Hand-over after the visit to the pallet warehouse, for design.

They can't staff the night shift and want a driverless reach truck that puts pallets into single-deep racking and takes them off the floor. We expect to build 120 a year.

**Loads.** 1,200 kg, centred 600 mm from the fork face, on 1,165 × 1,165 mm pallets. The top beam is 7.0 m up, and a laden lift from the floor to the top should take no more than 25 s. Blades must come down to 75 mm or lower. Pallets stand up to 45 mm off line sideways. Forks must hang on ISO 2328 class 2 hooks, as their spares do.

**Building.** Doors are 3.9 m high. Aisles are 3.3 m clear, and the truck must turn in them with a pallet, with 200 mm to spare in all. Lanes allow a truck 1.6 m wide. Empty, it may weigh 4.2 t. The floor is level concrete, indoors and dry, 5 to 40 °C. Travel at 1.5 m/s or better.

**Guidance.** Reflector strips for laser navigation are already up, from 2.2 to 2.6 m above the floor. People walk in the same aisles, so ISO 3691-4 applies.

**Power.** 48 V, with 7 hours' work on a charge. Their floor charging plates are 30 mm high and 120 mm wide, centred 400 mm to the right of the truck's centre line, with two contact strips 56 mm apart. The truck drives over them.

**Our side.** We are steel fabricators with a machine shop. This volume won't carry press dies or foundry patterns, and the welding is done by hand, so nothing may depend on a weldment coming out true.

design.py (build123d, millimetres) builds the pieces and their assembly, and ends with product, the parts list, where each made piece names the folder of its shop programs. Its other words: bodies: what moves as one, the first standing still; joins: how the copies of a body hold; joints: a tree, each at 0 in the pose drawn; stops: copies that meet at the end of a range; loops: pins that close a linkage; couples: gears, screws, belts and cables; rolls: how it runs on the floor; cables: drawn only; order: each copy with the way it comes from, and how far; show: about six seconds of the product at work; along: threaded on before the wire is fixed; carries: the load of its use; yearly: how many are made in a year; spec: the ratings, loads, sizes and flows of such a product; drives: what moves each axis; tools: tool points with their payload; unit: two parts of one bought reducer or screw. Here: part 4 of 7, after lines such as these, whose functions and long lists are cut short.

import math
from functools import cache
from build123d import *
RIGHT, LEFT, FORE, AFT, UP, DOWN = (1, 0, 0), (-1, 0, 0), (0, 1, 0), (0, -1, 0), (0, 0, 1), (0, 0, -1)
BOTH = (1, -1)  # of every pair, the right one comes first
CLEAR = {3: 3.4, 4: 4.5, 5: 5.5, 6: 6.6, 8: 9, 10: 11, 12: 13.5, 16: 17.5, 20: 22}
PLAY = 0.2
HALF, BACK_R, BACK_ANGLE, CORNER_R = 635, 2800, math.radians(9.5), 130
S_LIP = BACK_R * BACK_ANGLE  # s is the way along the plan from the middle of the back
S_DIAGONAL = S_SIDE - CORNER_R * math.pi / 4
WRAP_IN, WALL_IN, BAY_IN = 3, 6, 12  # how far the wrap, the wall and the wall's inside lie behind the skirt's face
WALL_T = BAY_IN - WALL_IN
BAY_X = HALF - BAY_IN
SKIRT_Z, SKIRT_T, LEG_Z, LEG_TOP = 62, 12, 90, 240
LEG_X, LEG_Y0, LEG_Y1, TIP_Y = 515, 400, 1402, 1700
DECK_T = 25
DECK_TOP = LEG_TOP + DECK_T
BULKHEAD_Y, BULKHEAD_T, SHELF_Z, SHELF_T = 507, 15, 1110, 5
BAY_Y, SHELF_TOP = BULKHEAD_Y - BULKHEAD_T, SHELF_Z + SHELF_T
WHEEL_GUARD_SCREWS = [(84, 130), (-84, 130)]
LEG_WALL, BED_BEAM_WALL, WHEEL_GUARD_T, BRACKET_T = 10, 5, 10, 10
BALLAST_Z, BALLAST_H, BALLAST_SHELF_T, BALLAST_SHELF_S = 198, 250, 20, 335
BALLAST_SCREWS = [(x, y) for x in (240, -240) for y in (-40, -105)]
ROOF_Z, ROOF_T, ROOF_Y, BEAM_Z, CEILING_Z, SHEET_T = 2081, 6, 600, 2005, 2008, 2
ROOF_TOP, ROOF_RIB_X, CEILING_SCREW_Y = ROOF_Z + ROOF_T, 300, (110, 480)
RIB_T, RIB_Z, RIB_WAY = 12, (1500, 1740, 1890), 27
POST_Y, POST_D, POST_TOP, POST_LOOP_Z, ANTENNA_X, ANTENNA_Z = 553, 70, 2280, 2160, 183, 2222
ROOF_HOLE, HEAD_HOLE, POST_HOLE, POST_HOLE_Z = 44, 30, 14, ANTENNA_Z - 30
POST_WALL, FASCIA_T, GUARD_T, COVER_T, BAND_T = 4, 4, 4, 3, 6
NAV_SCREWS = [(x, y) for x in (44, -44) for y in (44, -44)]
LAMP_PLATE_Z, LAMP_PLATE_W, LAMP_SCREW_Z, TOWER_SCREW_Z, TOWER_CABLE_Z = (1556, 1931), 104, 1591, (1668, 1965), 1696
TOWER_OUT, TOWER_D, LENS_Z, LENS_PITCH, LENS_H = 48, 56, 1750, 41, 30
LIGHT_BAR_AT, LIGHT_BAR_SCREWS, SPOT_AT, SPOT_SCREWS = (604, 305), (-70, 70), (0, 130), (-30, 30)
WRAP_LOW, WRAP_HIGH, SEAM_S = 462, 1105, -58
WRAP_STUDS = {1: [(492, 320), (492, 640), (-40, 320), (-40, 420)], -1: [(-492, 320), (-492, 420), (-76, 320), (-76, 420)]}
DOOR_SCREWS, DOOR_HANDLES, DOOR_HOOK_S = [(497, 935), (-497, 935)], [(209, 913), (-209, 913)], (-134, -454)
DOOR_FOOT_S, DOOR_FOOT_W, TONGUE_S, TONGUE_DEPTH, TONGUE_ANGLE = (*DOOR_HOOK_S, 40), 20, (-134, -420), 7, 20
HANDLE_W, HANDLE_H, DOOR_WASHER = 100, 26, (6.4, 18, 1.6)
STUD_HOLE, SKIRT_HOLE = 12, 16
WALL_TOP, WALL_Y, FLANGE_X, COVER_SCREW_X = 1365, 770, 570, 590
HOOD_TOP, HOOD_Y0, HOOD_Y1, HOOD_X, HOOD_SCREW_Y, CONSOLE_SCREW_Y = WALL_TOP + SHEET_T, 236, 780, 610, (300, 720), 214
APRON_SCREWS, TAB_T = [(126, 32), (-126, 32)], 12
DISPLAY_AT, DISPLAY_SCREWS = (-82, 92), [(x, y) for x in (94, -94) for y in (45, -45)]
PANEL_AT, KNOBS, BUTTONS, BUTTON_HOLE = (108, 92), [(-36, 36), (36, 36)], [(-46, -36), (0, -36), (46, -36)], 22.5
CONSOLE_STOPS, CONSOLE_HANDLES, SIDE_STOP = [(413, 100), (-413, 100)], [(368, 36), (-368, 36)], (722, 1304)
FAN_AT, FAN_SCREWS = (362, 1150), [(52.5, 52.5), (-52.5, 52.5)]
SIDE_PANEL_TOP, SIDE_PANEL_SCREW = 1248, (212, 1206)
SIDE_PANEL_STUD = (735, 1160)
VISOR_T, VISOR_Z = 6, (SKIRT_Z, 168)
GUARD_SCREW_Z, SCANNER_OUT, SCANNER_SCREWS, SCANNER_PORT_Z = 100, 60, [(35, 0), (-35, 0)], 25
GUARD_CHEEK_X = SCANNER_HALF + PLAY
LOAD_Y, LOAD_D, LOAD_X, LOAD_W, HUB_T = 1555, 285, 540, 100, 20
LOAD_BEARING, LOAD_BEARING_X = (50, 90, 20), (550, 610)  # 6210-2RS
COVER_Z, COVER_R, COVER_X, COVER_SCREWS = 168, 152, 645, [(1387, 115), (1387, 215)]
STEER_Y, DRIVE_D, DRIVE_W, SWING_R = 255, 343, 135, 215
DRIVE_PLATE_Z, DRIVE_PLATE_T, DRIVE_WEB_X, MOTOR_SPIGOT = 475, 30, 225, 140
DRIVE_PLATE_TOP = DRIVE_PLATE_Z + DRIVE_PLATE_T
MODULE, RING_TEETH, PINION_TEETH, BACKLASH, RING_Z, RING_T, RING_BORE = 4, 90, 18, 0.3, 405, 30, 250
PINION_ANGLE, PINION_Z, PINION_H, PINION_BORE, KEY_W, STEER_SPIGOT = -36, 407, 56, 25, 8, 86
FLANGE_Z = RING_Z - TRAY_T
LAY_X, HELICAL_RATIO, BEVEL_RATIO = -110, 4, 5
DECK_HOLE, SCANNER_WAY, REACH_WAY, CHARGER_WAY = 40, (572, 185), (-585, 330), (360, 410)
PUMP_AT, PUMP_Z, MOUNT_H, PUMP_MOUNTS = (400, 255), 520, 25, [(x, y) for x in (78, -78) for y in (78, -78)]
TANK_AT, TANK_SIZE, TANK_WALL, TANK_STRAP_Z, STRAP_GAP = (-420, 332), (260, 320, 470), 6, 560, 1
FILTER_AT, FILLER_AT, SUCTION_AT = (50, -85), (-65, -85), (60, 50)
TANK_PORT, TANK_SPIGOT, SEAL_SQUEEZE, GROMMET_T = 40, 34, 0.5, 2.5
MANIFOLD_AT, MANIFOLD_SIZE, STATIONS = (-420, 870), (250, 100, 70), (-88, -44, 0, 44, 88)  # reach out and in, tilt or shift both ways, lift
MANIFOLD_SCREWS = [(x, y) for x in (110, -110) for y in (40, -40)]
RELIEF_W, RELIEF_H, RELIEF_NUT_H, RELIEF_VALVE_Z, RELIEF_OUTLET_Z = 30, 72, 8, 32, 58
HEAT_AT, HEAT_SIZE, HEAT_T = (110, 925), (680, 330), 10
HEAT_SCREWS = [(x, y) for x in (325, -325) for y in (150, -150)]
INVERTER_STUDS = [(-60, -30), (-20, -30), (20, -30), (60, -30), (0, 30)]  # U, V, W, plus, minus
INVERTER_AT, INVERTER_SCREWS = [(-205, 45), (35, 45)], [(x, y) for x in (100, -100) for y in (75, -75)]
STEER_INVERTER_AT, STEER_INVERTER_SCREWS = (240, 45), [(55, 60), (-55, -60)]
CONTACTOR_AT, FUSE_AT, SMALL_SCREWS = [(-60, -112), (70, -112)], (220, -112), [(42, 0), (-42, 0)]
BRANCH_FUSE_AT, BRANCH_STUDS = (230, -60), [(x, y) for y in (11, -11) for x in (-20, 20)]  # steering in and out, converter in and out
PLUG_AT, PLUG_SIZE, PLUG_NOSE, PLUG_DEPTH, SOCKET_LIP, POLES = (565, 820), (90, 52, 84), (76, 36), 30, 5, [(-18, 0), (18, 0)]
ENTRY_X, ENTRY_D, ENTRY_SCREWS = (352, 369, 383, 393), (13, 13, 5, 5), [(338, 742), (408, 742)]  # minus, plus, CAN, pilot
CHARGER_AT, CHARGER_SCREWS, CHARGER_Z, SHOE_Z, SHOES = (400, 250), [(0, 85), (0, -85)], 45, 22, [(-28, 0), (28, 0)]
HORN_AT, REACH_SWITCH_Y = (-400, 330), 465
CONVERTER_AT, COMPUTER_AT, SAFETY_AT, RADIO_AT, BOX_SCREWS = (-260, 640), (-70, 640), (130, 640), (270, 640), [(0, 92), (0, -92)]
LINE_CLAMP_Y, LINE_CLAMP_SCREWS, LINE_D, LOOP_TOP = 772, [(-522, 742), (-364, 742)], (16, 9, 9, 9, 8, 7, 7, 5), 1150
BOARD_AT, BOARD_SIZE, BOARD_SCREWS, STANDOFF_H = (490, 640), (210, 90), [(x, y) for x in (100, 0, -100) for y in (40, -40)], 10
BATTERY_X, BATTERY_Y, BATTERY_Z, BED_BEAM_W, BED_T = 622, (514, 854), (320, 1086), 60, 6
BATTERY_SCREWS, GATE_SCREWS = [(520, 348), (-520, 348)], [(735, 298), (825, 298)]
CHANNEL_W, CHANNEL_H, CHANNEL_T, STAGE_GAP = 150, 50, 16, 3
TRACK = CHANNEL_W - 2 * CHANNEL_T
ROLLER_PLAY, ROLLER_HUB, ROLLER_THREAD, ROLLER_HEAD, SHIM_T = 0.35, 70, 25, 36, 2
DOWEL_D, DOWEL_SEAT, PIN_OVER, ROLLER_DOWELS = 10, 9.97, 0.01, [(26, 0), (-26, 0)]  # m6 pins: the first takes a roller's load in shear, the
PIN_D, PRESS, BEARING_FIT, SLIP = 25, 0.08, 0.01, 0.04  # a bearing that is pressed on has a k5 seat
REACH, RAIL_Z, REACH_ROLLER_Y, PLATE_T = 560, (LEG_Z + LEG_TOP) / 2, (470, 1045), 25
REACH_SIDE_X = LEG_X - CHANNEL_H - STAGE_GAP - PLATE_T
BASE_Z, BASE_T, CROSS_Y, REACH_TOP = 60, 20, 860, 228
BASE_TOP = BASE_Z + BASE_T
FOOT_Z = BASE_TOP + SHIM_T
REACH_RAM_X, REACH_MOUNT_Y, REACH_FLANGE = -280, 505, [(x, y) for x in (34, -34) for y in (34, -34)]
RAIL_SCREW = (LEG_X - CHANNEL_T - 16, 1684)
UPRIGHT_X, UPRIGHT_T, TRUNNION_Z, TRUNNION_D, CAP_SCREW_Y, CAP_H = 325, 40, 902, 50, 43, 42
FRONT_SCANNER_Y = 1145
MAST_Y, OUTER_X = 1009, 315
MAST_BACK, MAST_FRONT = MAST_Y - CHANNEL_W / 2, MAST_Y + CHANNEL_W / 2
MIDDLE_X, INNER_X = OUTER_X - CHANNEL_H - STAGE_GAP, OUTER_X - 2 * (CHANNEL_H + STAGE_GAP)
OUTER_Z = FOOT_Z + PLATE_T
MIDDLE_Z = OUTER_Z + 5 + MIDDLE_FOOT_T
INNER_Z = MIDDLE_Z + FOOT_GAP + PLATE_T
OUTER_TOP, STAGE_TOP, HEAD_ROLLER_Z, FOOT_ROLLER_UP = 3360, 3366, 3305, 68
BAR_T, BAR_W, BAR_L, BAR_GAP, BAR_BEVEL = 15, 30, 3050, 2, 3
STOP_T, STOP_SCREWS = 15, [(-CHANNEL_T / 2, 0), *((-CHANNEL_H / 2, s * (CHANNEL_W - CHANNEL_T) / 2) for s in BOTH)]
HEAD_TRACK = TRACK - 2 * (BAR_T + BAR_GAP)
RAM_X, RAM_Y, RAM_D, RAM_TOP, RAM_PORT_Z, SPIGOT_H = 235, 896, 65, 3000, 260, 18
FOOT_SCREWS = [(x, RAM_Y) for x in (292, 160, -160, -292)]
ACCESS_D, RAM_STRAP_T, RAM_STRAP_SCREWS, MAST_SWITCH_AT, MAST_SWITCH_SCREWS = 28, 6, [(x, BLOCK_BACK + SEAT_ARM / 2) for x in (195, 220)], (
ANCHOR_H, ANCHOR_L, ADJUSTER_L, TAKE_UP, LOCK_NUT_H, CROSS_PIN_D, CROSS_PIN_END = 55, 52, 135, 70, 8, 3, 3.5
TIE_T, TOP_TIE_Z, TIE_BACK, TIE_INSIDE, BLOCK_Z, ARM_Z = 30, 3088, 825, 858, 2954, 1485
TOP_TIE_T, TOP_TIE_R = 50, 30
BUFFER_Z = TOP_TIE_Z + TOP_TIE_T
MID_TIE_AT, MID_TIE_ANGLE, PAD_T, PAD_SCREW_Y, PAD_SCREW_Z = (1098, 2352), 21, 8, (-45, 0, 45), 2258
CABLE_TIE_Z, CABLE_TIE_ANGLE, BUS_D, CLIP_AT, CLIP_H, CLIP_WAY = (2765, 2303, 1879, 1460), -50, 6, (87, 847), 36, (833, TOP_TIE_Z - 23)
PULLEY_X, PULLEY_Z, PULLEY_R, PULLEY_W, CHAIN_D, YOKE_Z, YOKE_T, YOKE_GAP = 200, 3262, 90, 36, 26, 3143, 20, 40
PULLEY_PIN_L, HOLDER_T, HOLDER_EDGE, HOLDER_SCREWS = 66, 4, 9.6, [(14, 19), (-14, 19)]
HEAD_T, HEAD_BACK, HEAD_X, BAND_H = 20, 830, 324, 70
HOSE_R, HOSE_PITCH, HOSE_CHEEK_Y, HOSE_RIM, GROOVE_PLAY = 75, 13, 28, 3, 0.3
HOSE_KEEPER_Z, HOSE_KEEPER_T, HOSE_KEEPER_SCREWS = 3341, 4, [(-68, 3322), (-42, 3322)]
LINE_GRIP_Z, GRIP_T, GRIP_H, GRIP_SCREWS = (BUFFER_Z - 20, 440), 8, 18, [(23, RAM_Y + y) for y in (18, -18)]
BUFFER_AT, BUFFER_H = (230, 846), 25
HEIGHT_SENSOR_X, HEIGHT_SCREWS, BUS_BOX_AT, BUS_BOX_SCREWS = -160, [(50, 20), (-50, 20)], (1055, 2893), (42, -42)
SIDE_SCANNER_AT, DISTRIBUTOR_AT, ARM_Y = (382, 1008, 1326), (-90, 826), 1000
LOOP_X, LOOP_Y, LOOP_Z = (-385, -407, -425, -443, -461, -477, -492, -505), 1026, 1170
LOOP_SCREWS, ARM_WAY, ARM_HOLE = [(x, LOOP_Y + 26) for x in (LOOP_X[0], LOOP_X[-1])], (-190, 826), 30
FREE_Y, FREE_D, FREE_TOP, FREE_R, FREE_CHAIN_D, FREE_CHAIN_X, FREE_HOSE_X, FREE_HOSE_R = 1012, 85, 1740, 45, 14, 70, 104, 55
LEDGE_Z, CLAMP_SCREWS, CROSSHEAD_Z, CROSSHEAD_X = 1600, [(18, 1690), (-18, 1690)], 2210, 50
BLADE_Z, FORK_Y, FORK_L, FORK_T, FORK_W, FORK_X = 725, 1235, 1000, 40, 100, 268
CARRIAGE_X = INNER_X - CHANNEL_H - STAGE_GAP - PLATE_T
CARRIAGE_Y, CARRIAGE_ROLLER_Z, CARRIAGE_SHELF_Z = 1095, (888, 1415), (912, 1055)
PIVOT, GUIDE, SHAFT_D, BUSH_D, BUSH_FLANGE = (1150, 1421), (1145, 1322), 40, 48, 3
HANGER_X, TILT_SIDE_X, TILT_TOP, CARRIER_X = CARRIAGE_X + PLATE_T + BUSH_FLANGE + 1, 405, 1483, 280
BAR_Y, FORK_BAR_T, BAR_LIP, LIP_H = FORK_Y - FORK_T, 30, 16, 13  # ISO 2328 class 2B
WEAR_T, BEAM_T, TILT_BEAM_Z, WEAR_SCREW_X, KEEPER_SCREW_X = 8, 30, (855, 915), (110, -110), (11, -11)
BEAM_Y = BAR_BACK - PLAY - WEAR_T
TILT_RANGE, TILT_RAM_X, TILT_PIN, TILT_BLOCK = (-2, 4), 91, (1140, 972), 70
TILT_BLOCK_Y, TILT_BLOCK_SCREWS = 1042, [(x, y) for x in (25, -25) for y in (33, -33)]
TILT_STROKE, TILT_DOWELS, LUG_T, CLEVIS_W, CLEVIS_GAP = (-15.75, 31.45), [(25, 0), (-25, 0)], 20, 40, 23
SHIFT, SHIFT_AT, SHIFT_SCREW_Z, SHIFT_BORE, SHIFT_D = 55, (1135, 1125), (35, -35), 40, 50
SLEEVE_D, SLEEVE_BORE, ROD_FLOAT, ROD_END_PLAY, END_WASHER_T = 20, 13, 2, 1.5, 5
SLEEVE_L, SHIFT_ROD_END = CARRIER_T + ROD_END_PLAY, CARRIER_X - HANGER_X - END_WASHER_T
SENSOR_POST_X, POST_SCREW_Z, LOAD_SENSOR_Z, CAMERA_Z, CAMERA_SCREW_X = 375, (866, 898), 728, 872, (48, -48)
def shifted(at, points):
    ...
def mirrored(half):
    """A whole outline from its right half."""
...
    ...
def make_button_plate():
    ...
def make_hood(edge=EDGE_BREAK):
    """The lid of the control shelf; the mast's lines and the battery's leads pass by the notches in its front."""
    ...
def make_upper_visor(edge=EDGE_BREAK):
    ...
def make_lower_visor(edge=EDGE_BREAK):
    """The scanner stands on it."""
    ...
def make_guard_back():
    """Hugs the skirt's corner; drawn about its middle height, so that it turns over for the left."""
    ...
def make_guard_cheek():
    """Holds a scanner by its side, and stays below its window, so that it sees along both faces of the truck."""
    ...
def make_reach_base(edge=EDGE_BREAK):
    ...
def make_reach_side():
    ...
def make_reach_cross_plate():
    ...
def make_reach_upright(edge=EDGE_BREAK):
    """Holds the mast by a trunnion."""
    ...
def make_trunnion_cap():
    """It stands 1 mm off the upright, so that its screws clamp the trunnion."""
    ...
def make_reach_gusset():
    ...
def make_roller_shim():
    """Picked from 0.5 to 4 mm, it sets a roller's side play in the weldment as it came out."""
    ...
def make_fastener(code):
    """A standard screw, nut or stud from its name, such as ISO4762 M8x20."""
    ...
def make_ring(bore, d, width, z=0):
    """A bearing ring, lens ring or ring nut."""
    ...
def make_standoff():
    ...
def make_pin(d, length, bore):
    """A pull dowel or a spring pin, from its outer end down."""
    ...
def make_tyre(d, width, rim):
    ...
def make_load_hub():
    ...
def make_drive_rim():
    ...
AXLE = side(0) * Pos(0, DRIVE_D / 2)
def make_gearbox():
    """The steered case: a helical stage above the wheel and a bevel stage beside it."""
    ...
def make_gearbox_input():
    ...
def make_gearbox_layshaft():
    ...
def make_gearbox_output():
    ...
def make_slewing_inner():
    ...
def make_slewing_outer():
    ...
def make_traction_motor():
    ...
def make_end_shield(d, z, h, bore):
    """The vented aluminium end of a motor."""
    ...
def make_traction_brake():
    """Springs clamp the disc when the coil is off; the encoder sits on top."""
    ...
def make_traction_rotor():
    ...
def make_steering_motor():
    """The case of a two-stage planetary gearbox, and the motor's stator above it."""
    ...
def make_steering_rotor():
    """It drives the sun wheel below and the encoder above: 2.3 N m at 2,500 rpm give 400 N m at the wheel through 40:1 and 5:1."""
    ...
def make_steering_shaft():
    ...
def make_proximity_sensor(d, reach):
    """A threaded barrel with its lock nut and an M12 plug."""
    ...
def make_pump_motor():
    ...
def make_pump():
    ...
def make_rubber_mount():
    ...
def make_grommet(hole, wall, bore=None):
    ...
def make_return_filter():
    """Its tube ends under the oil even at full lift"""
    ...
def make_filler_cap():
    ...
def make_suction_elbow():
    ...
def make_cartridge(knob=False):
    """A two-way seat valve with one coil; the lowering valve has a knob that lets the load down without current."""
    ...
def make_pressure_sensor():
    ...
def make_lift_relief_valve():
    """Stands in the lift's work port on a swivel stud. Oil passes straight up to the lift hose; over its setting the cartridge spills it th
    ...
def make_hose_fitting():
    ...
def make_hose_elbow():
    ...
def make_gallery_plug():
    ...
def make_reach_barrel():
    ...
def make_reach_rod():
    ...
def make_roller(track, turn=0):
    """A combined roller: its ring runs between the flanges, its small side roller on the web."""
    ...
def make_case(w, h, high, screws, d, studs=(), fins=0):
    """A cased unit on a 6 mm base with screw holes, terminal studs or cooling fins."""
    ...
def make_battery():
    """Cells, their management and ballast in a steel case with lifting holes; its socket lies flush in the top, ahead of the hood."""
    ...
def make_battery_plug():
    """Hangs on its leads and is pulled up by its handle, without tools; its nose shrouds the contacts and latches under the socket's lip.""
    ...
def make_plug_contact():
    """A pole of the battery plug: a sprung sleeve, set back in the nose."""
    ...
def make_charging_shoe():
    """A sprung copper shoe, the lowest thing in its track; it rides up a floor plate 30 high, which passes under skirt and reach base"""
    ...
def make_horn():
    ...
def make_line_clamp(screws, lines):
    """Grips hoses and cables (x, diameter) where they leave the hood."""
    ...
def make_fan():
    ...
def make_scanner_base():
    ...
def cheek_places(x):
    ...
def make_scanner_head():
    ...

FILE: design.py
def make_navigator_base():
    with BuildPart() as p:
        block(-58, 58, -58, 58, 18, 44, 14)
        boss(15, 18, *on_top(0, NAV_SCREWS))
        sunk(6, 14, *beneath(0, NAV_SCREWS))
    return p.part


def make_navigator_body():
    with BuildPart() as p:
        block(-53, 53, -53, 53, 44, 64, 22)
        revolve(turned([(0, 64), (48, 64), (40, 73), (30, 73), (30, 114), (42, 114), (42, 122, 3), (0, 122)]), Axis.Z)
    return p.part


def make_antenna():
    with BuildPart() as p:
        revolve(turned([(0, -24), (7.9, -24), (7.9, 0), (33, 0), (33, 38, 5), (4, 38), (4, 26), (0, 26)]), Axis.Z)
        boss(16, 18, Pos(0, 0, -24))
    return p.part


def make_whip():
    with BuildPart() as p:
        revolve(turned([(0, -10), (4, -10), (4, 0), (10, 0), (8, 100, 6), (0, 100)]), Axis.Z)
    return p.part


def make_tower():
    """The frame of a signal tower, with its foot and its stay; the lenses sit between its rings."""
    r, top, profile = TOWER_D / 2, LENS_Z + 3 * LENS_PITCH + LENS_H, []
    for z in range(LENS_Z, top, LENS_PITCH):
        profile += [(r, z), (20, z), (20, z + LENS_H), (r, z + LENS_H)]
    low, high = TOWER_SCREW_Z
    with BuildPart() as p:
        revolve(turned([(0, 1684), (19, 1684), (19, 1716), (r, 1730), *profile, (r, top + 14, 6), (8, top + 24), (8, top + 42), (0, top + 42)]), Axis.Z)
        for z0, z1, face, screw in ((1684, 1710, TOWER_OUT + WRAP_IN, low), (top + 34, top + 42, TOWER_OUT + WALL_IN, high)):
            block(-13, 13, -8, face, z0, z1)
            block(-13, 13, face - 5, face, min(z0, screw - 12), max(z1, screw + 12))
            sunk(CLEAR[6], 7, aim((0, face - 5, screw), AFT))
    return p.part


def make_light_bar():
    with BuildPart() as p:
        block(-14, 14, -88, 88, -60, 0, 4)
        sunk(5, 12, *on_top(0, [(0, y) for y in LIGHT_BAR_SCREWS]))
    return p.part


def make_light_bar_lens():
    with BuildPart() as p:
        extrude(side(14) * outline(rect(-84, 84, -59, -29, 8)), amount=6)
        boss(24, 12, *(side(14) * Pos(y, -44) for y in range(-64, 65, 32)))
    return p.part


def make_spot_lamp():
    with BuildPart() as p:
        revolve(turned([(0, 0), (0, -26), (24, -26, 10), (44, -14, 4), (44, 0)]), Axis.Z)
        sunk(5, 12, *on_top(0, [(x, 0) for x in SPOT_SCREWS]))
    return p.part


def neck():
    """The 22 mm thread and contact block of a panel device."""
    boss(22, 16, Pos(0, 0, -16))
    boss(19, 44, Pos(0, 0, -44))


def make_stop_collar():
    with BuildPart() as p:
        revolve(turned([(0, 0), (30, 0), (30, 8), (20, 22, 4), (0, 22)]), Axis.Z)
        neck()
    return p.part


def make_stop_mushroom():
    with BuildPart() as p:
        revolve(turned([(0, 22), (10, 22), (10, 28), (20, 30), (20, 44, 8), (0, 46)]), Axis.Z)
    return p.part


def make_selector_knob():
    with BuildPart() as p:
        boss(32, 11)
        block(-4, 4, -15, 15, 11, 27, 3)
        neck()
    return p.part


def make_push_button():
    with BuildPart() as p:
        revolve(turned([(0, 0), (15, 0), (15, 10, 2), (11.5, 10), (11.5, 8), (11, 8), (11, 12, 2), (0, 12)]), Axis.Z)
        neck()
    return p.part


def make_display():
    with BuildPart() as p:
        block(-102, 102, -70, 70, 0, 8, 8)
        block(-85, 85, -56, 56, -38, 0, 4)
        block(-93, 93, -61, 61, 7, 8, 3, Mode.SUBTRACT)
        sunk(4, 6.5, *beneath(0, DISPLAY_SCREWS))
    return p.part


def make_display_mask():
    with BuildPart() as p:
        extrude(Pos(0, 0, 7) * outline(centred(186, 122, 3), centred(154, 92)), amount=1)
    return p.part


def make_display_glass():
    with BuildPart() as p:
        block(-77, 77, -46, 46, 7, 8)
    return p.part


def make_pull(sheet):
    """A flush pull that snaps into sheet of that thickness."""
    w, h = HANDLE_W / 2, HANDLE_H / 2
    with BuildPart() as p:
        block(-w - 8, w + 8, -h - 7, h + 7, 0, 2.5, 4)
        block(-w, w, -h, h, -20, 0, 3)
        extrude(side(-12) * outline(mirrored([(h, -sheet - 5), (h + 0.8, -sheet - 0.6), (h + 0.8, -sheet - 0.1)])), amount=24)
        block(1.5 - w, w - 1.5, 1.5 - h, h - 1.5, -18.5, 3, 2, Mode.SUBTRACT)
    return p.part

# ---------------------------------------------------------------- places of the bought units, and every standard fastener

def pair(x, y, z):
    return [Pos(s * x, y, z) for s in BOTH]


def turned_pair(x, y, z):
    """The left copy is the right one, turned half round."""
    return [Pos(x, y, z), Pos(-x, y, z) * Rot(0, 0, 180)]


def over(place, points, z=0):
    return [place * Pos(x, y, z) for x, y in points]


def under(place, points, z=0):
    return [place * aim((x, y, z), DOWN) for x, y in points]


DRIVE_TOP = STEER * Pos(0, 0, DRIVE_PLATE_TOP)
STEER_MOTOR, PINION_TURN = DRIVE_TOP * Pos(*PINION_AT), Rot(0, 0, PINION_ANGLE + 180 - 180 / PINION_TEETH)
PUMP, TANK, MANIFOLD = Pos(*PUMP_AT, PUMP_Z + MOUNT_H), Pos(*TANK_AT, DECK_TOP), BAY_WALL * Pos(*MANIFOLD_AT)
LIFT_RELIEF, SPILL_ELBOW = Pos((MANIFOLD * WORK_PORTS[-1]).position), aim((MANIFOLD * GALLERY_PORTS[-1]).position, LEFT, AFT)
SHELF, CEILING, NAVIGATOR = Pos(0, 0, SHELF_TOP), Pos(0, 0, CEILING_Z), Pos(0, POST_Y, POST_TOP + 6)
CHARGER, HORN, PLUG = aim((*CHARGER_AT, LEG_TOP), DOWN, RIGHT), aim((*HORN_AT, LEG_TOP), DOWN, RIGHT), Pos(*PLUG_AT, BATTERY_Z[1])
FANS, SIDE_STOPS = [side(BAY_X) * Pos(*FAN_AT) * Rot(0, 180, 0), side(-BAY_X) * Pos(*FAN_AT)], outward(HALF - WALL_IN, *SIDE_STOP)
STOPS, PANEL = over(SLOPE, CONSOLE_STOPS) + SIDE_STOPS, SLOPE * Pos(*PANEL_AT)
CORNER_SCANNERS = [corner(s, SKIRT_Z + VISOR_T, SCANNER_OUT) for s in BOTH]
FRONT_SCANNER, SIDE_SCANNER = Pos(0, FRONT_SCANNER_Y, BASE_TOP) * Rot(0, 0, 180), Pos(*SIDE_SCANNER_AT) * Rot(0, 0, 180)
TOWERS = [corner(s, 0, TOWER_OUT) for s in BOTH]
REACH_RAM = aim((REACH_RAM_X, REACH_MOUNT_Y, RAIL_Z), FORE, UP)
HEIGHT_SENSOR, BUS_BOX = across(TIE_BACK) * Pos(HEIGHT_SENSOR_X, TOP_TIE_Z + TOP_TIE_T / 2 - HEIGHT_SCREWS[0][1]), side(OUTER_X + 10) * Pos(*BUS_BOX_AT)
DISTRIBUTOR, CAMERA = Pos(*DISTRIBUTOR_AT, ARM_Z + TIE_T), aim((0, BAR_Y, CAMERA_Z), FORE, RIGHT)
MAIN_PULLEYS = [aim((s * PULLEY_X, RAM_Y, PULLEY_Z), AFT) for s in BOTH]
TILT_RAMS, SHIFT_RAM = pair(TILT_RAM_X, TILT_BLOCK_Y, CARRIAGE_SHELF_Z[0] + PLATE_T), side(HANGER_X) * Pos(*SHIFT_AT)
ROD_SLEEVE = side(CARRIER_X) * Pos(*SHIFT_AT)
CHAIN_SEATS = ([at * Rot(0, 0, 90) for at in pair(PULLEY_X + PULLEY_R, RAM_Y, BLOCK_Z + TIE_T)] + pair(FREE_CHAIN_X, FREE_Y - FREE_R, LEDGE_Z + PLATE_T)  # each chain pin lies along its pulley's axis
               + [at * Rot(0, 0, 90) for at in pair(PULLEY_X - PULLEY_R, RAM_Y, INNER_Z)] + pair(FREE_CHAIN_X, FREE_Y + FREE_R, CARRIAGE_SHELF_Z[1] + PLATE_T))
ADJUSTERS, ANCHORS = [at * Pos(0, 0, LOCK_NUT_H + TAKE_UP) for at in CHAIN_SEATS[:4]], CHAIN_SEATS[4:]
CARRIAGE_STOPS, FORK_PLACES, MAST_SWITCH = turned_pair(INNER_X, MAST_Y, STAGE_TOP), sides(FORK_X - FORK_W / 2, FORK_W), Pos(*MAST_SWITCH_AT, OUTER_Z)
AXLE_END, SHAFT_END, CROSSHEAD_END = LOAD_BEARING_X[1] + LOAD_BEARING[2], TILT_SIDE_X + PLATE_T, FREE_HOSE_X + HOSE_PITCH + 1 + PLAY
PIN_HOLDERS = [across(RAM_Y - y) * Pos(x, PULLEY_Z) for x, y in ((PULLEY_X, YOKE_GAP / 2 + 10), (-PULLEY_X, YOKE_GAP / 2 + 10), (0, HOSE_CHEEK_Y + 6))]
PLATE_ROLLERS = ([outward(REACH_SIDE_X, y, RAIL_Z)[k] * Rot(0, 0, 90) for k in (0, 1) for y in REACH_ROLLER_Y]  # each on the face that its screw goes in by
                 + [outward(CARRIAGE_X, MAST_Y, z)[k] for k in (0, 1) for z in CARRIAGE_ROLLER_Z])
FOOT_ROLLERS = outward(MIDDLE_X - CHANNEL_T, MAST_Y, MIDDLE_Z + FOOT_ROLLER_UP) + outward(INNER_X - CHANNEL_T, MAST_Y, INNER_Z + FOOT_ROLLER_UP)
HEAD_ROLLERS = [at * Rot(0, 0, 90) for x in (OUTER_X, MIDDLE_X) for at in outward(x, MAST_Y, HEAD_ROLLER_Z, -1)]  # dowels one above the other, clear of the head band
MAST_GRIPS, LOOP_GRIP = [Pos(-HOSE_R, 0, LINE_GRIP_Z[0] + GRIP_T), Pos(HOSE_R, 0, LINE_GRIP_Z[1] + GRIP_T + GRIP_H) * Rot(0, 180, 0)], Pos(0, 0, LOOP_Z + GRIP_T)
TANK_PORTS = [TANK * at for at in (*on_top(TANK_SIZE[2], [FILTER_AT, FILLER_AT]), aim((SUCTION_AT[0], -TANK_SIZE[1] / 2, SUCTION_AT[1]), AFT, RIGHT))]
FILTER, FILLER, SUCTION = (at * Pos(0, 0, GROMMET_T) for at in TANK_PORTS)
STUDS = [(s, z) for k in BOTH for s, z in WRAP_STUDS[k]] + [(k * side_s(SIDE_PANEL_STUD[0]), SIDE_PANEL_STUD[1]) for k in BOTH]

FASTENERS = {  # screws that hold a moving or shaking piece go in with thread locker
    "Wheel guard screw": ("ISO7380 M10x25", [skin(s, 0, z) for s, z in WHEEL_GUARD_SCREWS]),
    "Ballast screw": ("ISO4017 M16x45", beneath(BALLAST_Z - BALLAST_SHELF_T, BALLAST_SCREWS)),
    "Guard screw": ("ISO4017 M10x16", [skin(k * s, -4, GUARD_SCREW_Z) for k in BOTH for s in GUARD_SCREW_S]),
    "Scanner screw": ("ISO7380 M6x16", [p for at in (*CORNER_SCANNERS, SIDE_SCANNER) for p in under(at, SCANNER_SCREWS, -VISOR_T)]),
    "Cheek screw": ("ISO7380 M5x10", [at * p for at in CORNER_SCANNERS for p in cheek_places(GUARD_CHEEK_X + GUARD_T)]),
    "Front scanner screw": ("ISO10642 M6x30", under(FRONT_SCANNER, SCANNER_SCREWS, -BASE_T)),
    "Axle screw": ("ISO4017 M12x25", outward(AXLE_END + END_WASHER_T, LOAD_Y, LOAD_D / 2)),
    "Cover screw": ("ISO7380 M8x12", [outward(COVER_X + 4, y, z)[k] for k in (0, 1) for y, z in COVER_SCREWS]),
    "Rail screw": ("ISO10642 M10x35", pair(*RAIL_SCREW, LEG_TOP)),
    "Wheel screw": ("ISO4017 M12x30", over(STEER * AXLE, WHEEL_SCREWS, 5)),
    "Ring screw": ("ISO4762 M10x70", over(STEER, RING_SCREWS, RING_Z + RING_T + 24)),
    "Slewing screw": ("ISO10642 M10x50", over(DRIVE_TOP, SLEW_SCREWS)),
    "Traction screw": ("ISO4762 M10x35", over(DRIVE_TOP, MOTOR_SCREWS, 16)),
    "Steering screw": ("ISO4762 M8x35", over(STEER_MOTOR, STEER_SCREWS, 12)),
    "Pinion set screw": ("ISO4026 M8x10", [STEER_MOTOR * PINION_TURN * aim(((SLIP - PINION_BORE) / 2 - 10, 0, PINION_Z + PINION_H - 12 - DRIVE_PLATE_TOP), LEFT)]),
    "Pump screw": ("ISO4762 M8x25", over(PUMP, PUMP_MOUNTS, 15)),
    "Strap screw": ("ISO4762 M8x16", over(BAY_WALL, TANK_STRAP_SCREWS, STRAP_GAP + 2)),
    "Manifold screw": ("ISO4762 M8x80", over(MANIFOLD, MANIFOLD_SCREWS, MANIFOLD_SIZE[2])),
    "Heat plate screw": ("ISO4762 M8x20", over(HEAT_FACE, HEAT_SCREWS)),
    "Inverter screw": ("ISO4762 M6x14", over(HEAT_FACE, POWER_SCREWS, 6)),
    "Horn screw": ("ISO4762 M6x16", over(HORN, SMALL_SCREWS, 6)),
    "Charger screw": ("ISO4762 M8x20", over(CHARGER, CHARGER_SCREWS, 6)),
    "Control screw": ("ISO4762 M5x12", over(SHELF, CONTROL_SCREWS, 6)),
    "Board screw": ("ISO4762 M3x6", over(SHELF, shifted(BOARD_AT, BOARD_SCREWS), STANDOFF_H + 1.6)),
    "Fan screw": ("ISO4762 M4x30", [p for at in FANS for p in over(at, FAN_SCREWS, 25)]),
    "Battery screw": ("ISO4017 M10x20", [aim((x, BATTERY_Y[1] + BED_T, z), FORE) for x, z in BATTERY_SCREWS]),
    "Gate screw": ("ISO7380 M6x12", [aim((-BATTERY_X - 1 - 2 * BED_T, y, z), LEFT) for y, z in GATE_SCREWS]),
    "Reach flange screw": ("ISO4762 M10x35", over(REACH_RAM, REACH_FLANGE, 15)),
    "Reach rod screw": ("ISO4017 M16x45", [aim((REACH_RAM_X, CROSS_Y, RAIL_Z), FORE)]),
    "Long roller screw": ("DIN7991 M20x50", [at * Rot(180, 0, 0) for at in PLATE_ROLLERS]),
    "Short roller screw": ("DIN7991 M20x40", [at * Rot(180, 0, 0) for at in FOOT_ROLLERS + HEAD_ROLLERS]),
    "Grip screw": ("ISO4762 M5x25", [Pos(s * (x - HOSE_R), y, z + GRIP_T + GRIP_H) for s, z in zip(BOTH, LINE_GRIP_Z) for x, y in GRIP_SCREWS] + over(LOOP_GRIP, LOOP_SCREWS, GRIP_H)),
    "Hose keeper screw": ("ISO7380 M5x35", [aim((x, HEAD_BACK, z), AFT) for x, z in HOSE_KEEPER_SCREWS]),
    "Clip screw": ("ISO4762 M5x45", beneath(TOP_TIE_Z - CLIP_H, [CLIP_AT])),
    "Pad screw": ("ISO7380 M8x20", [outward(OUTER_X + PAD_T, MAST_Y + y, PAD_SCREW_Z)[k] for k in (0, 1) for y in PAD_SCREW_Y]),
    "Mast switch screw": ("ISO4762 M5x16", over(MAST_SWITCH, MAST_SWITCH_SCREWS, 6)),
    "Carriage stop screw": ("ISO4762 M8x35", [p for at in CARRIAGE_STOPS for p in over(at, STOP_SCREWS, STOP_T)]),
    "Clevis nut": ("ISO7040 M12", outward(TILT_RAM_X + CLEVIS_W / 2, *TILT_PIN)),
    "Cap screw": ("ISO4762 M12x65", [Pos(s * (UPRIGHT_X + UPRIGHT_T / 2), MAST_Y + k * CAP_SCREW_Y, TRUNNION_Z + CAP_H) for s in BOTH for k in BOTH]),
    "Mast foot screw": ("ISO4762 M12x45", on_top(OUTER_Z, FOOT_SCREWS)),
    "Ram foot screw": ("ISO10642 M12x40", beneath(FOOT_Z, [(s * RAM_X, RAM_Y) for s in BOTH]) + beneath(INNER_Z - PLATE_T, [(0, FREE_Y)])),
    "Ram strap screw": ("ISO4762 M8x20", beneath(BLOCK_Z - RAM_STRAP_T, mirrored(RAM_STRAP_SCREWS))),
    "Rod set screw": ("ISO4026 M8x16", [aim((s * RAM_X, RAM_Y - PIN_D / 2 + 0.05 - 16, YOKE_Z + YOKE_T / 2), AFT) for s in BOTH]),
    "Crosshead set screw": ("ISO4026 M8x12", [aim((0, FREE_Y + PIN_D / 2 - 0.05 + 12, CROSSHEAD_Z - 40), FORE)]),
    "Ram clamp screw": ("ISO10642 M8x25", over(across(MAST_BACK), CLAMP_SCREWS)),
    "Crosshead screw": ("ISO7380 M8x16", outward(CROSSHEAD_END + 3, FREE_Y, CROSSHEAD_Z)),
    "Anchor nut": ("ISO7040 M16", [at * aim((0, 0, -TIE_T if k < 2 else -PLATE_T), DOWN, FORE) for k, at in enumerate(CHAIN_SEATS)]),
    "Adjuster nut": ("ISO4035 M16", CHAIN_SEATS[:4]),
    "Holder screw": ("ISO4762 M6x10", [p for at in PIN_HOLDERS for p in over(at, HOLDER_SCREWS, HOLDER_T)]),
    "Stop rod": ("ROD M12x230", pair(*BUFFER_AT, BUFFER_Z + BUFFER_H + 230)),
    "Stop rod nut": ("ISO4035 M12", pair(*BUFFER_AT, STAGE_TOP + HEAD_T)),
    "Height sensor screw": ("ISO4762 M6x16", over(HEIGHT_SENSOR, HEIGHT_SCREWS, 6)),
    "Bus box screw": ("ISO4762 M5x12", over(BUS_BOX, [(0, y) for y in BUS_BOX_SCREWS], 6)),
    "Distributor screw": ("ISO4762 M6x16", over(DISTRIBUTOR, SMALL_SCREWS, 6)),
    "Tilt ram screw": ("ISO4762 M8x40", beneath(CARRIAGE_SHELF_Z[0], TILT_SCREWS)),
    "Selector screw": ("ISO4762 M6x35", beneath(CARRIAGE_SHELF_Z[1], SELECTOR_SCREWS)),
    "Shaft screw": ("ISO4017 M12x25", [p for at in (PIVOT, GUIDE) for p in outward(SHAFT_END + END_WASHER_T, *at)]),
    "Wear pad screw": ("ISO10642 M6x20", [aim((x, BEAM_Y + WEAR_T - 1, sum(TILT_BEAM_Z) / 2), FORE) for x in WEAR_SCREW_X]),
    "Keeper screw": ("ISO4762 M8x80", beneath(TILT_BEAM_Z[0], [(x, BEAM_Y - BEAM_T / 2) for x in KEEPER_SCREW_X])),
    "Shift flange screw": ("ISO4762 M10x40", over(SHIFT_RAM, [(0, y) for y in SHIFT_SCREW_Z], PLATE_T)),
    "Shift rod screw": ("ISO4017 M12x65", [ROD_SLEEVE * Pos(0, 0, SLEEVE_L + END_WASHER_T)]),
    "Post screw": ("ISO4762 M8x45", [aim((s * (SENSOR_POST_X + PLATE_T / 2), BAR_Y + 30, z), FORE) for s in BOTH for z in POST_SCREW_Z]),
    "Camera screw": ("ISO4762 M5x16", over(CAMERA, [(x, 0) for x in CAMERA_SCREW_X], 6)),
    "Navigator screw": ("ISO4762 M6x16", under(NAVIGATOR, NAV_SCREWS, -6)),
    "Antenna nut": ("ISO4032 M16", beneath(ANTENNA_Z, [(s * ANTENNA_X, POST_Y) for s in BOTH])),
    "Roof lamp screw": ("ISO7380 M5x10", over(CEILING, ROOF_LAMP_SCREWS, SHEET_T)),
    "Ceiling screw": ("ISO7380 M6x12", under(CEILING, CEILING_SCREWS)),
    "Pillar screw": ("ISO7380 M6x12", [chord(s, z) * Pos(0, 0, SHEET_T) for s in BOTH for z in RIB_Z]),
    "Lamp plate screw": ("ISO7380 M6x10", [skin(s * S_DIAGONAL, WRAP_IN, LAMP_SCREW_Z) for s in BOTH]),
    "Tower screw": ("ISO7380 M6x14", [skin(s * S_DIAGONAL, inset - 5, z) for s in BOTH for inset, z in zip((WRAP_IN, WALL_IN), TOWER_SCREW_Z)]),
    "Wrap stud": ("STUD M8x16", [skin(s, WALL_IN, z) * Rot(180, 0, 0) for s, z in STUDS]),
    "Wrap nut": ("DIN6923 M8", [skin(s, BAY_IN + 0.25 * (abs(s) < S_LIP), z) * Rot(180, 0, 0) for s, z in STUDS]),
    "Side panel screw": ("ISO7380 M6x8", outward(HALF - WALL_IN + SHEET_T, *SIDE_PANEL_SCREW)),
    "Door screw": ("ISO7380 M6x12", [skin(s, WRAP_IN - DOOR_WASHER[2], z) for s, z in DOOR_SCREWS]),
    "Display screw": ("ISO7380 M4x8", under(SLOPE, shifted(DISPLAY_AT, DISPLAY_SCREWS), -SHEET_T)),
    "Console screw": ("ISO7380 M6x10", over(APRON, APRON_SCREWS) + pair(COVER_SCREW_X, CONSOLE_SCREW_Y, HOOD_TOP)),
    "Hood screw": ("ISO7380 M6x10", on_top(HOOD_TOP, HOOD_SCREWS)),
}
PINS = {  # diameter x length, places; a roller's dowels are pressed into its plate and slide into its hub
    "Long roller dowel": ("10x40", [p for at in PLATE_ROLLERS for p in under(at, ROLLER_DOWELS)]),
    "Short roller dowel": ("10x30", [p for at in FOOT_ROLLERS + HEAD_ROLLERS for p in under(at, ROLLER_DOWELS)]),
    "Anchor pin": ("3x22", [at * aim((-11, 0, CROSS_PIN_END - stud), LEFT) for places, stud in ((ADJUSTERS, ADJUSTER_L), (ANCHORS, ANCHOR_L)) for at in places]),
}


def each(piece, places):
    return [place * piece for place in places]


def fitted(name):
    code, places = FASTENERS[name]
    return each(make_fastener(code), places)


def pinned(name, bore):
    size, places = PINS[name]
    return each(make_pin(*map(int, size.split("x")), bore), places)


if __name__ == "__main__":
    load_axles, load_middles = outward(LEG_X, LOAD_Y, LOAD_D / 2), outward(LOAD_X + LOAD_W / 2, LOAD_Y, LOAD_D / 2)
    load_bearings = [outward(x, LOAD_Y, LOAD_D / 2)[k] for k in (0, 1) for x in LOAD_BEARING_X]
    covers = [aim((s * (LEG_X - CHANNEL_H), LOAD_Y, COVER_Z), (s, 0, 0), (0, s, 0)) for s in BOTH]
    lengthwise = [aim((s * LEG_X, TIP_Y, RAIL_Z), AFT, (s, 0, 0)) for s in BOTH]
    track_bars = [turned_pair(x + BAR_W / 2, MAST_Y + k * (HEAD_TRACK + BAR_T) / 2, STAGE_TOP - BAR_L)[n] for x in (MIDDLE_X, INNER_X) for n in (0, 1) for k in BOTH]
    free_pulleys = outward(FREE_CHAIN_X, FREE_Y, CROSSHEAD_Z)
    scanners = [*CORNER_SCANNERS, FRONT_SCANNER]
    lens = lambda *ks: [at * Pos(0, 0, LENS_Z + k * LENS_PITCH) for at in TOWERS for k in ks]
    cavities, galleries = [MANIFOLD * at for at in CAVITIES], [MANIFOLD * at for at in GALLERY_PORTS]
    panel_nuts = [at * aim((0, 0, -t), DOWN) for places, t in ((STOPS[:2], SHEET_T), (SIDE_STOPS, WALL_T), (over(PANEL, KNOBS + BUTTONS), SHEET_T)) for at in places]
    assembly = Compound(children=[
        Pos() * make_skirt(),  # Skirt-1
        Pos(0, 0, BALLAST_Z - BALLAST_SHELF_T) * make_ballast_shelf(),  # Ballast shelf-1
        Pos(0, 0, BALLAST_Z) * make_ballast(),  # Ballast-1
        *each(make_leg(), [across(LEG_Y1) * Pos(s * (HALF + LEG_X) / 2, RAIL_Z) for s in BOTH]),  # Leg
        *each(make_leg_cap(), [across(y) * Pos(s * (HALF + LEG_X) / 2, RAIL_Z) for s in BOTH for y in (LEG_Y1, LEG_Y0 + COVER_T)]),  # Leg cap
        *each(make_rail(), lengthwise),  # Rail
        *each(make_hub_plate(), sides(LEG_X, HUB_T)),  # Hub plate
        *each(make_stub_axle(), load_axles),  # Stub axle
        *each(make_cover_pad(), sides(HALF, COVER_X - HALF)),  # Cover pad
        Pos(0, 0, LEG_TOP) * make_deck(),  # Deck-1

        across(BULKHEAD_Y) * make_bulkhead(),  # Bulkhead-1
        *each(make_drive_web(), sides(DRIVE_WEB_X, 20)),  # Drive web
        Pos() * make_gear_tray(),  # Gear tray-1
        STEER * Pos(0, 0, DRIVE_PLATE_Z) * make_drive_plate(),  # Drive plate-1
        *each(make_pump_leg(), [Pos(*PUMP_AT) * at for at in sides(105, BRACKET_T)]),  # Pump leg
        Pos(*PUMP_AT, PUMP_Z - BRACKET_T) * make_pump_shelf(),  # Pump shelf-1
        across(REACH_MOUNT_Y) * Pos(REACH_RAM_X, RAIL_Z) * make_reach_mount(),  # Reach mount-1
        *each(make_bed_beam(), [side(0) * Pos(y, (LEG_TOP + BATTERY_Z[0]) / 2) for y in (BATTERY_Y[0] + 36, BATTERY_Y[1] - BED_BEAM_W / 2)]),  # Bed beam
        *each(make_bed_end(), sides(BATTERY_X + 1, BED_T)),  # Bed end
        across(BATTERY_Y[1] + BED_T) * make_bed_front(),  # Bed front-1
        side(BATTERY_X + 1 + BED_T) * make_battery_stop(),  # Battery stop-1
        side(-BATTERY_X - 1 - 2 * BED_T) * make_battery_gate(),  # Battery gate-1
        Pos() * make_right_pillar(),  # Right pillar-1
        Pos() * make_left_pillar(),  # Left pillar-1
        *each(make_pillar_rib(), [flipped(Pos(0, 0, z - RIB_T / 2), RIB_T)[k] for k in (0, 1) for z in RIB_Z]),  # Pillar rib
        *each(make_pillar_cover(), [flipped(chord(s, 0), SHEET_T)[k] for k, s in enumerate(BOTH)]),  # Pillar cover
        Pos() * make_right_wall(),  # Right wall-1
        Pos() * make_left_wall(),  # Left wall-1
        Pos(0, 0, SHELF_Z) * make_shelf(),  # Shelf-1
        skin(SEAM_S, BAY_IN + 0.21) * make_wrap_post(),  # Wrap post-1
        Pos() * make_sill(),  # Sill-1
        *each(make_sill_tab(), sides(APRON_SCREWS[0][0] - TAB_T / 2, TAB_T)),  # Sill tab
        Pos() * make_roof_beam(),  # Roof beam-1
        Pos(0, 0, ROOF_Z) * make_roof_plate(),  # Roof plate-1
        Pos(0, 0, BEAM_Z) * make_roof_fascia(),  # Roof fascia-1
        *each(make_roof_rib(), sides(ROOF_RIB_X - RIB_T / 2, RIB_T)),  # Roof rib
        Pos(0, POST_Y, ROOF_TOP) * make_scanner_post(),  # Scanner post-1
        Pos(0, POST_Y, ANTENNA_Z) * make_antenna_bar(),  # Antenna bar-1
        Pos(0, POST_Y, POST_TOP) * make_scanner_plate(),  # Scanner plate-1
        CEILING * make_ceiling(),  # Ceiling-1
        Pos() * make_right_wrap(),  # Right wrap-1
        Pos() * make_left_wrap(),  # Left wrap-1
        *each(make_side_panel(), sides(HALF - WALL_IN, SHEET_T)),  # Side panel
        Pos() * make_door(),  # Door-1
        *each(make_door_hook(), [skin(s, WRAP_IN) for s in DOOR_HOOK_S]),  # Door hook
        *each(make_door_tongue(), [skin(s, WALL_IN + 0.04) for s in TONGUE_S]),  # Door tongue
        *each(make_pull(WALL_IN - WRAP_IN), [skin(s, WRAP_IN, z) for s, z in DOOR_HANDLES]),  # Door pull
        *each(make_ring(*DOOR_WASHER), [skin(s, WRAP_IN, z) for s, z in DOOR_SCREWS]),  # Door washer
        Pos() * make_console(),  # Console-1
        *each(make_pull(SHEET_T), over(SLOPE, CONSOLE_HANDLES)),  # Console pull
        PANEL * make_button_plate(),  # Button plate-1
        Pos() * make_hood(),  # Hood-1
        Pos() * make_wheel_guard(),  # Wheel guard-1
        *each(make_lower_visor(), flipped(Pos(0, 0, VISOR_Z[0]), VISOR_T)),  # Lower visor
        *each(make_upper_visor(), flipped(Pos(0, 0, VISOR_Z[1]), VISOR_T)),  # Upper visor
        *each(make_guard_back(), flipped(Pos(0, 0, (sum(VISOR_Z) + VISOR_T) / 2), 0)),  # Guard back
        *each(make_guard_cheek(), [at * place for at in CORNER_SCANNERS for place in sides(GUARD_CHEEK_X, GUARD_T)]),  # Guard cheek
        *each(make_lamp_plate(), [Pos(), skin(-S_DIAGONAL) * skin(S_DIAGONAL).inverse()]),  # Lamp plate
        *each(make_cover_hood(), covers),  # Cover hood
        *each(make_cover_cheek(), covers),  # Cover cheek
        *each(make_cover_plate(), sides(COVER_X, 4)),  # Cover plate
        *each(make_rail_stop(), sides(RAIL_SCREW[0] - 15, 30)),  # Rail stop
        *each(make_tyre(LOAD_D, LOAD_W, 118), load_middles),  # Load tyre
        *each(make_load_hub(), load_middles),  # Load hub
        *each(make_ring(LOAD_BEARING[0], 62, LOAD_BEARING[2]), load_bearings),  # Wheel bearing inner
        *each(make_ring(62.1, *LOAD_BEARING[1:]), load_bearings),  # Wheel bearing outer
        *each(make_axle_spacer(), outward(LOAD_BEARING_X[0] + LOAD_BEARING[2], LOAD_Y, LOAD_D / 2)),  # Axle spacer
        *each(make_end_washer(), outward(AXLE_END, LOAD_Y, LOAD_D / 2) + outward(SHAFT_END, *PIVOT) + outward(SHAFT_END, *GUIDE) + [ROD_SLEEVE * Pos(0, 0, z) for z in (-END_WASHER_T, SLEEVE_L)]),  # End washer
        STEER * make_gearbox(),  # Gearbox-1
        STEER * make_gearbox_input(),  # Gearbox input-1
        STEER * Pos(LAY_X, 0) * make_gearbox_layshaft(),  # Gearbox layshaft-1
        STEER * AXLE * make_gearbox_output(),  # Gearbox output-1
        STEER * AXLE * make_drive_rim(),  # Drive rim-1
        STEER * AXLE * make_tyre(DRIVE_D, DRIVE_W, 140),  # Drive tyre-1
        STEER * Pos(0, 0, FLANGE_Z) * make_gear_shield(),  # Gear shield-1
        STEER * Pos(0, 0, RING_Z) * make_ring_gear(),  # Ring gear-1
        STEER * make_slewing_inner(),  # Slewing inner-1
        STEER * make_slewing_outer(),  # Slewing outer-1
        DRIVE_TOP * make_traction_motor(),  # Traction motor-1
        DRIVE_TOP * make_end_shield(230, 260, 75, 35.2),  # Traction end shield-1
        DRIVE_TOP * make_traction_brake(),  # Traction brake-1
        DRIVE_TOP * make_traction_rotor(),  # Traction rotor-1
        STEER_MOTOR * make_steering_motor(),  # Steering motor-1
        STEER_MOTOR * make_end_shield(100, 250, 60, 20),  # Steering encoder-1
        STEER_MOTOR * make_steering_rotor(),  # Steering rotor-1
        STEER_MOTOR * PINION_TURN * make_steering_shaft(),  # Steering shaft-1
        STEER * Pos(*PINION_AT, PINION_Z) * PINION_TURN * make_steering_pinion(),  # Steering pinion-1
        DRIVE_TOP * Pos(*TOOTH_SENSOR_AT) * make_proximity_sensor(18, DRIVE_PLATE_TOP - RING_Z - RING_T - 1.5),  # Steering sensor-1
        *each(make_rubber_mount(), over(PUMP, PUMP_MOUNTS, -MOUNT_H)),  # Pump mount
        PUMP * make_pump_motor(),  # Pump motor-1
        PUMP * make_end_shield(196, 330, 60, 30),  # Pump end shield-1
        PUMP * make_pump(),  # Pump-1
        TANK * make_tank(),  # Tank-1
        Pos(TANK_AT[0], BAY_Y, TANK_STRAP_Z) * make_tank_strap(),  # Tank strap-1
        *each(make_grommet(TANK_PORT, TANK_WALL, TANK_SPIGOT - 2 * SEAL_SQUEEZE), TANK_PORTS),  # Tank seal
        FILTER * make_return_filter(),  # Return filter-1
        FILLER * make_filler_cap(),  # Filler cap-1
        SUCTION * make_suction_elbow(),  # Suction elbow-1
        MANIFOLD * make_manifold(),  # Manifold-1
        *each(make_cartridge(), cavities[:5]),  # Valve cartridge
        *each(make_cartridge(), cavities[5:9]),  # Return cartridge
        cavities[9] * make_cartridge(knob=True),  # Lowering valve-1
        MANIFOLD * SENSOR_PORT * make_pressure_sensor(),  # Pressure sensor-1
        LIFT_RELIEF * make_lift_relief_valve(),  # Lift relief valve-1
        *each(make_hose_fitting(), [MANIFOLD * at for at in WORK_PORTS[:-1]] + [LIFT_RELIEF * Pos(0, 0, RELIEF_H)]),  # Hose fitting
        *each(make_hose_elbow(), [galleries[0] * Rot(0, 0, 90), galleries[1]] + [aim((s * (RAM_X - RAM_D / 2), RAM_Y, RAM_PORT_Z), (-s, 0, 0), (0, -s, 0)) for s in BOTH] + [SPILL_ELBOW]),  # Hose elbow
        galleries[2] * make_gallery_plug(),  # Gallery plug-1
        HEAT_FACE * Pos(0, 0, -HEAT_T) * make_heat_plate(),  # Heat plate-1
        *each(make_case(180, 150, 70, INVERTER_SCREWS, 6, INVERTER_STUDS), over(HEAT_FACE, INVERTER_AT)),  # Inverter
        HEAT_FACE * Pos(*STEER_INVERTER_AT) * make_case(94, 130, 55, STEER_INVERTER_SCREWS, 6, [(-25, 30), (25, 30)]),  # Steering inverter-1
        *each(make_case(66, 56, 70, SMALL_SCREWS, 6, [(-18, 0), (18, 0)]), over(HEAT_FACE, CONTACTOR_AT)),  # Contactor
        HEAT_FACE * Pos(*FUSE_AT) * make_case(66, 36, 40, SMALL_SCREWS, 6, [(-20, 0), (20, 0)]),  # Main fuse-1
        HEAT_FACE * Pos(*BRANCH_FUSE_AT) * make_case(66, 44, 34, SMALL_SCREWS, 6, BRANCH_STUDS),  # Branch fuses-1
        PLUG * make_battery_plug(),  # Battery plug-1
        *each(make_plug_contact(), over(PLUG, POLES)),  # Plug contact
        CHARGER * make_case(110, 140, LEG_TOP - CHARGER_Z, CHARGER_SCREWS, 8),  # Charging contacts-1
        *each(make_charging_shoe(), over(CHARGER, SHOES, LEG_TOP - CHARGER_Z)),  # Charging shoe
        HORN * make_horn(),  # Horn-1
        Pos(*REACH_SWITCH_AT, DECK_TOP) * make_proximity_sensor(18, DECK_TOP - REACH_TOP - 3),  # Reach switch-1
        Pos() * make_battery(),  # Battery-1
        SHELF * Pos(*CONVERTER_AT) * make_case(110, 164, 60, BOX_SCREWS, 5, fins=7),  # Converter-1
        SHELF * Pos(*COMPUTER_AT) * make_case(220, 164, 85, BOX_SCREWS, 5, fins=14),  # Computer-1
        SHELF * Pos(*SAFETY_AT) * make_case(130, 164, 100, BOX_SCREWS, 5),  # Safety controller-1
        SHELF * Pos(*RADIO_AT) * make_case(110, 164, 48, BOX_SCREWS, 5),  # Radio-1
        *each(make_standoff(), over(SHELF, shifted(BOARD_AT, BOARD_SCREWS))),  # Standoff
        SHELF * Pos(*BOARD_AT, STANDOFF_H) * make_driver_board(),  # Driver board-1
        *each(make_fan(), FANS),  # Fan
        SHELF * make_line_clamp(LINE_CLAMP_SCREWS, zip(LOOP_X, LINE_D)),  # Line clamp-1
        SHELF * make_line_clamp(ENTRY_SCREWS, zip(ENTRY_X, ENTRY_D)),  # Lead entry-1
        *each(make_grommet(DECK_HOLE, DECK_T), on_top(DECK_TOP, DECK_WAYS)),  # Deck grommet
        aim((0, POST_Y, ROOF_Z), DOWN) * make_grommet(ROOF_HOLE, ROOF_T),  # Roof grommet-1
        NAVIGATOR * make_grommet(HEAD_HOLE, 6),  # Head grommet-1
        *each(make_grommet(POST_HOLE, POST_WALL + 0.8), [*outward(POST_D / 2, POST_Y, POST_HOLE_Z), aim((POST_D / 2, POST_Y, POST_LOOP_Z), RIGHT)]),  # Post grommet
        *each(make_grommet(SKIRT_HOLE, SKIRT_T + GUARD_T + 0.6), [skin(s * S_DIAGONAL, SKIRT_T + 0.6, SKIRT_Z + VISOR_T + SCANNER_PORT_Z) * Rot(180, 0, 0) for s in BOTH]),  # Skirt grommet
        *each(make_scanner_base(), [*scanners, SIDE_SCANNER]),  # Scanner base
        *each(make_scanner_head(), scanners),  # Scanner head
        SIDE_SCANNER * make_scanner_head(),  # Side scanner head-1
        NAVIGATOR * make_navigator_base(),  # Navigator base-1
        NAVIGATOR * make_navigator_body(),  # Navigator body-1
        NAVIGATOR * make_ring(60, 80, 41, 73),  # Navigator window-1
        *each(make_antenna(), pair(ANTENNA_X, POST_Y, ANTENNA_Z + 6)),  # Antenna
        Pos(ANTENNA_X, POST_Y, ANTENNA_Z + 44) * make_whip(),  # Whip antenna-1
        *each(make_tower(), TOWERS),  # Signal tower
        *each(make_ring(40, TOWER_D, LENS_H), lens(0)),  # Red lens
        *each(make_ring(40, TOWER_D, LENS_H), lens(1, 2)),  # White lens
        *each(make_ring(40, TOWER_D, LENS_H), lens(3)),  # Blue lens
        CEILING * Pos(*LIGHT_BAR_AT) * make_light_bar(),  # Light bar-1
        CEILING * Pos(*LIGHT_BAR_AT) * make_light_bar_lens(),  # Light bar lens-1
        CEILING * Pos(*SPOT_AT) * make_spot_lamp(),  # Spot lamp-1
        *each(make_stop_collar(), STOPS),  # Stop button
        *each(make_stop_mushroom(), STOPS),  # Stop mushroom
        *each(make_selector_knob(), over(PANEL, KNOBS, SHEET_T)),  # Selector knob
        *each(make_push_button(), over(PANEL, BUTTONS, SHEET_T)),  # Push button
        *each(make_ring(22, 30, 6), panel_nuts),  # Panel nut
        SLOPE * Pos(*DISPLAY_AT) * make_display(),  # Display-1
        SLOPE * Pos(*DISPLAY_AT) * make_display_mask(),  # Display mask-1
        SLOPE * Pos(*DISPLAY_AT) * make_display_glass(),  # Display glass-1
        REACH_RAM * make_reach_barrel(),  # Reach barrel-1
        REACH_RAM * make_reach_rod(),  # Reach rod-1
        Pos(0, 0, BASE_Z) * make_reach_base(),  # Reach base-1
        *each(make_reach_side(), sides(REACH_SIDE_X, PLATE_T)),  # Reach side
        across(CROSS_Y) * make_reach_cross_plate(),  # Reach cross plate-1
        *each(make_reach_upright(), sides(UPRIGHT_X, UPRIGHT_T)),  # Reach upright
        *each(make_reach_gusset(), flipped(across(MAST_Y), 20)),  # Reach gusset
        *each(make_trunnion_cap(), [at * Pos(MAST_Y, TRUNNION_Z) for at in sides(UPRIGHT_X, UPRIGHT_T)]),  # Trunnion cap
        *each(make_roller_shim(), [at * Pos(0, 0, t) for places, t in ((PLATE_ROLLERS, PLATE_T), (FOOT_ROLLERS + HEAD_ROLLERS, CHANNEL_T)) for at in places]),  # Roller shim
        *each(make_roller(TRACK), [at * Pos(0, 0, PLATE_T + SHIM_T) for at in PLATE_ROLLERS]),  # Carriage roller
        *each(make_roller(TRACK), [at * Pos(0, 0, CHANNEL_T + SHIM_T) for at in FOOT_ROLLERS]),  # Foot roller
        *each(make_roller(HEAD_TRACK, 90), [at * Pos(0, 0, CHANNEL_T + SHIM_T) for at in HEAD_ROLLERS]),  # Head roller
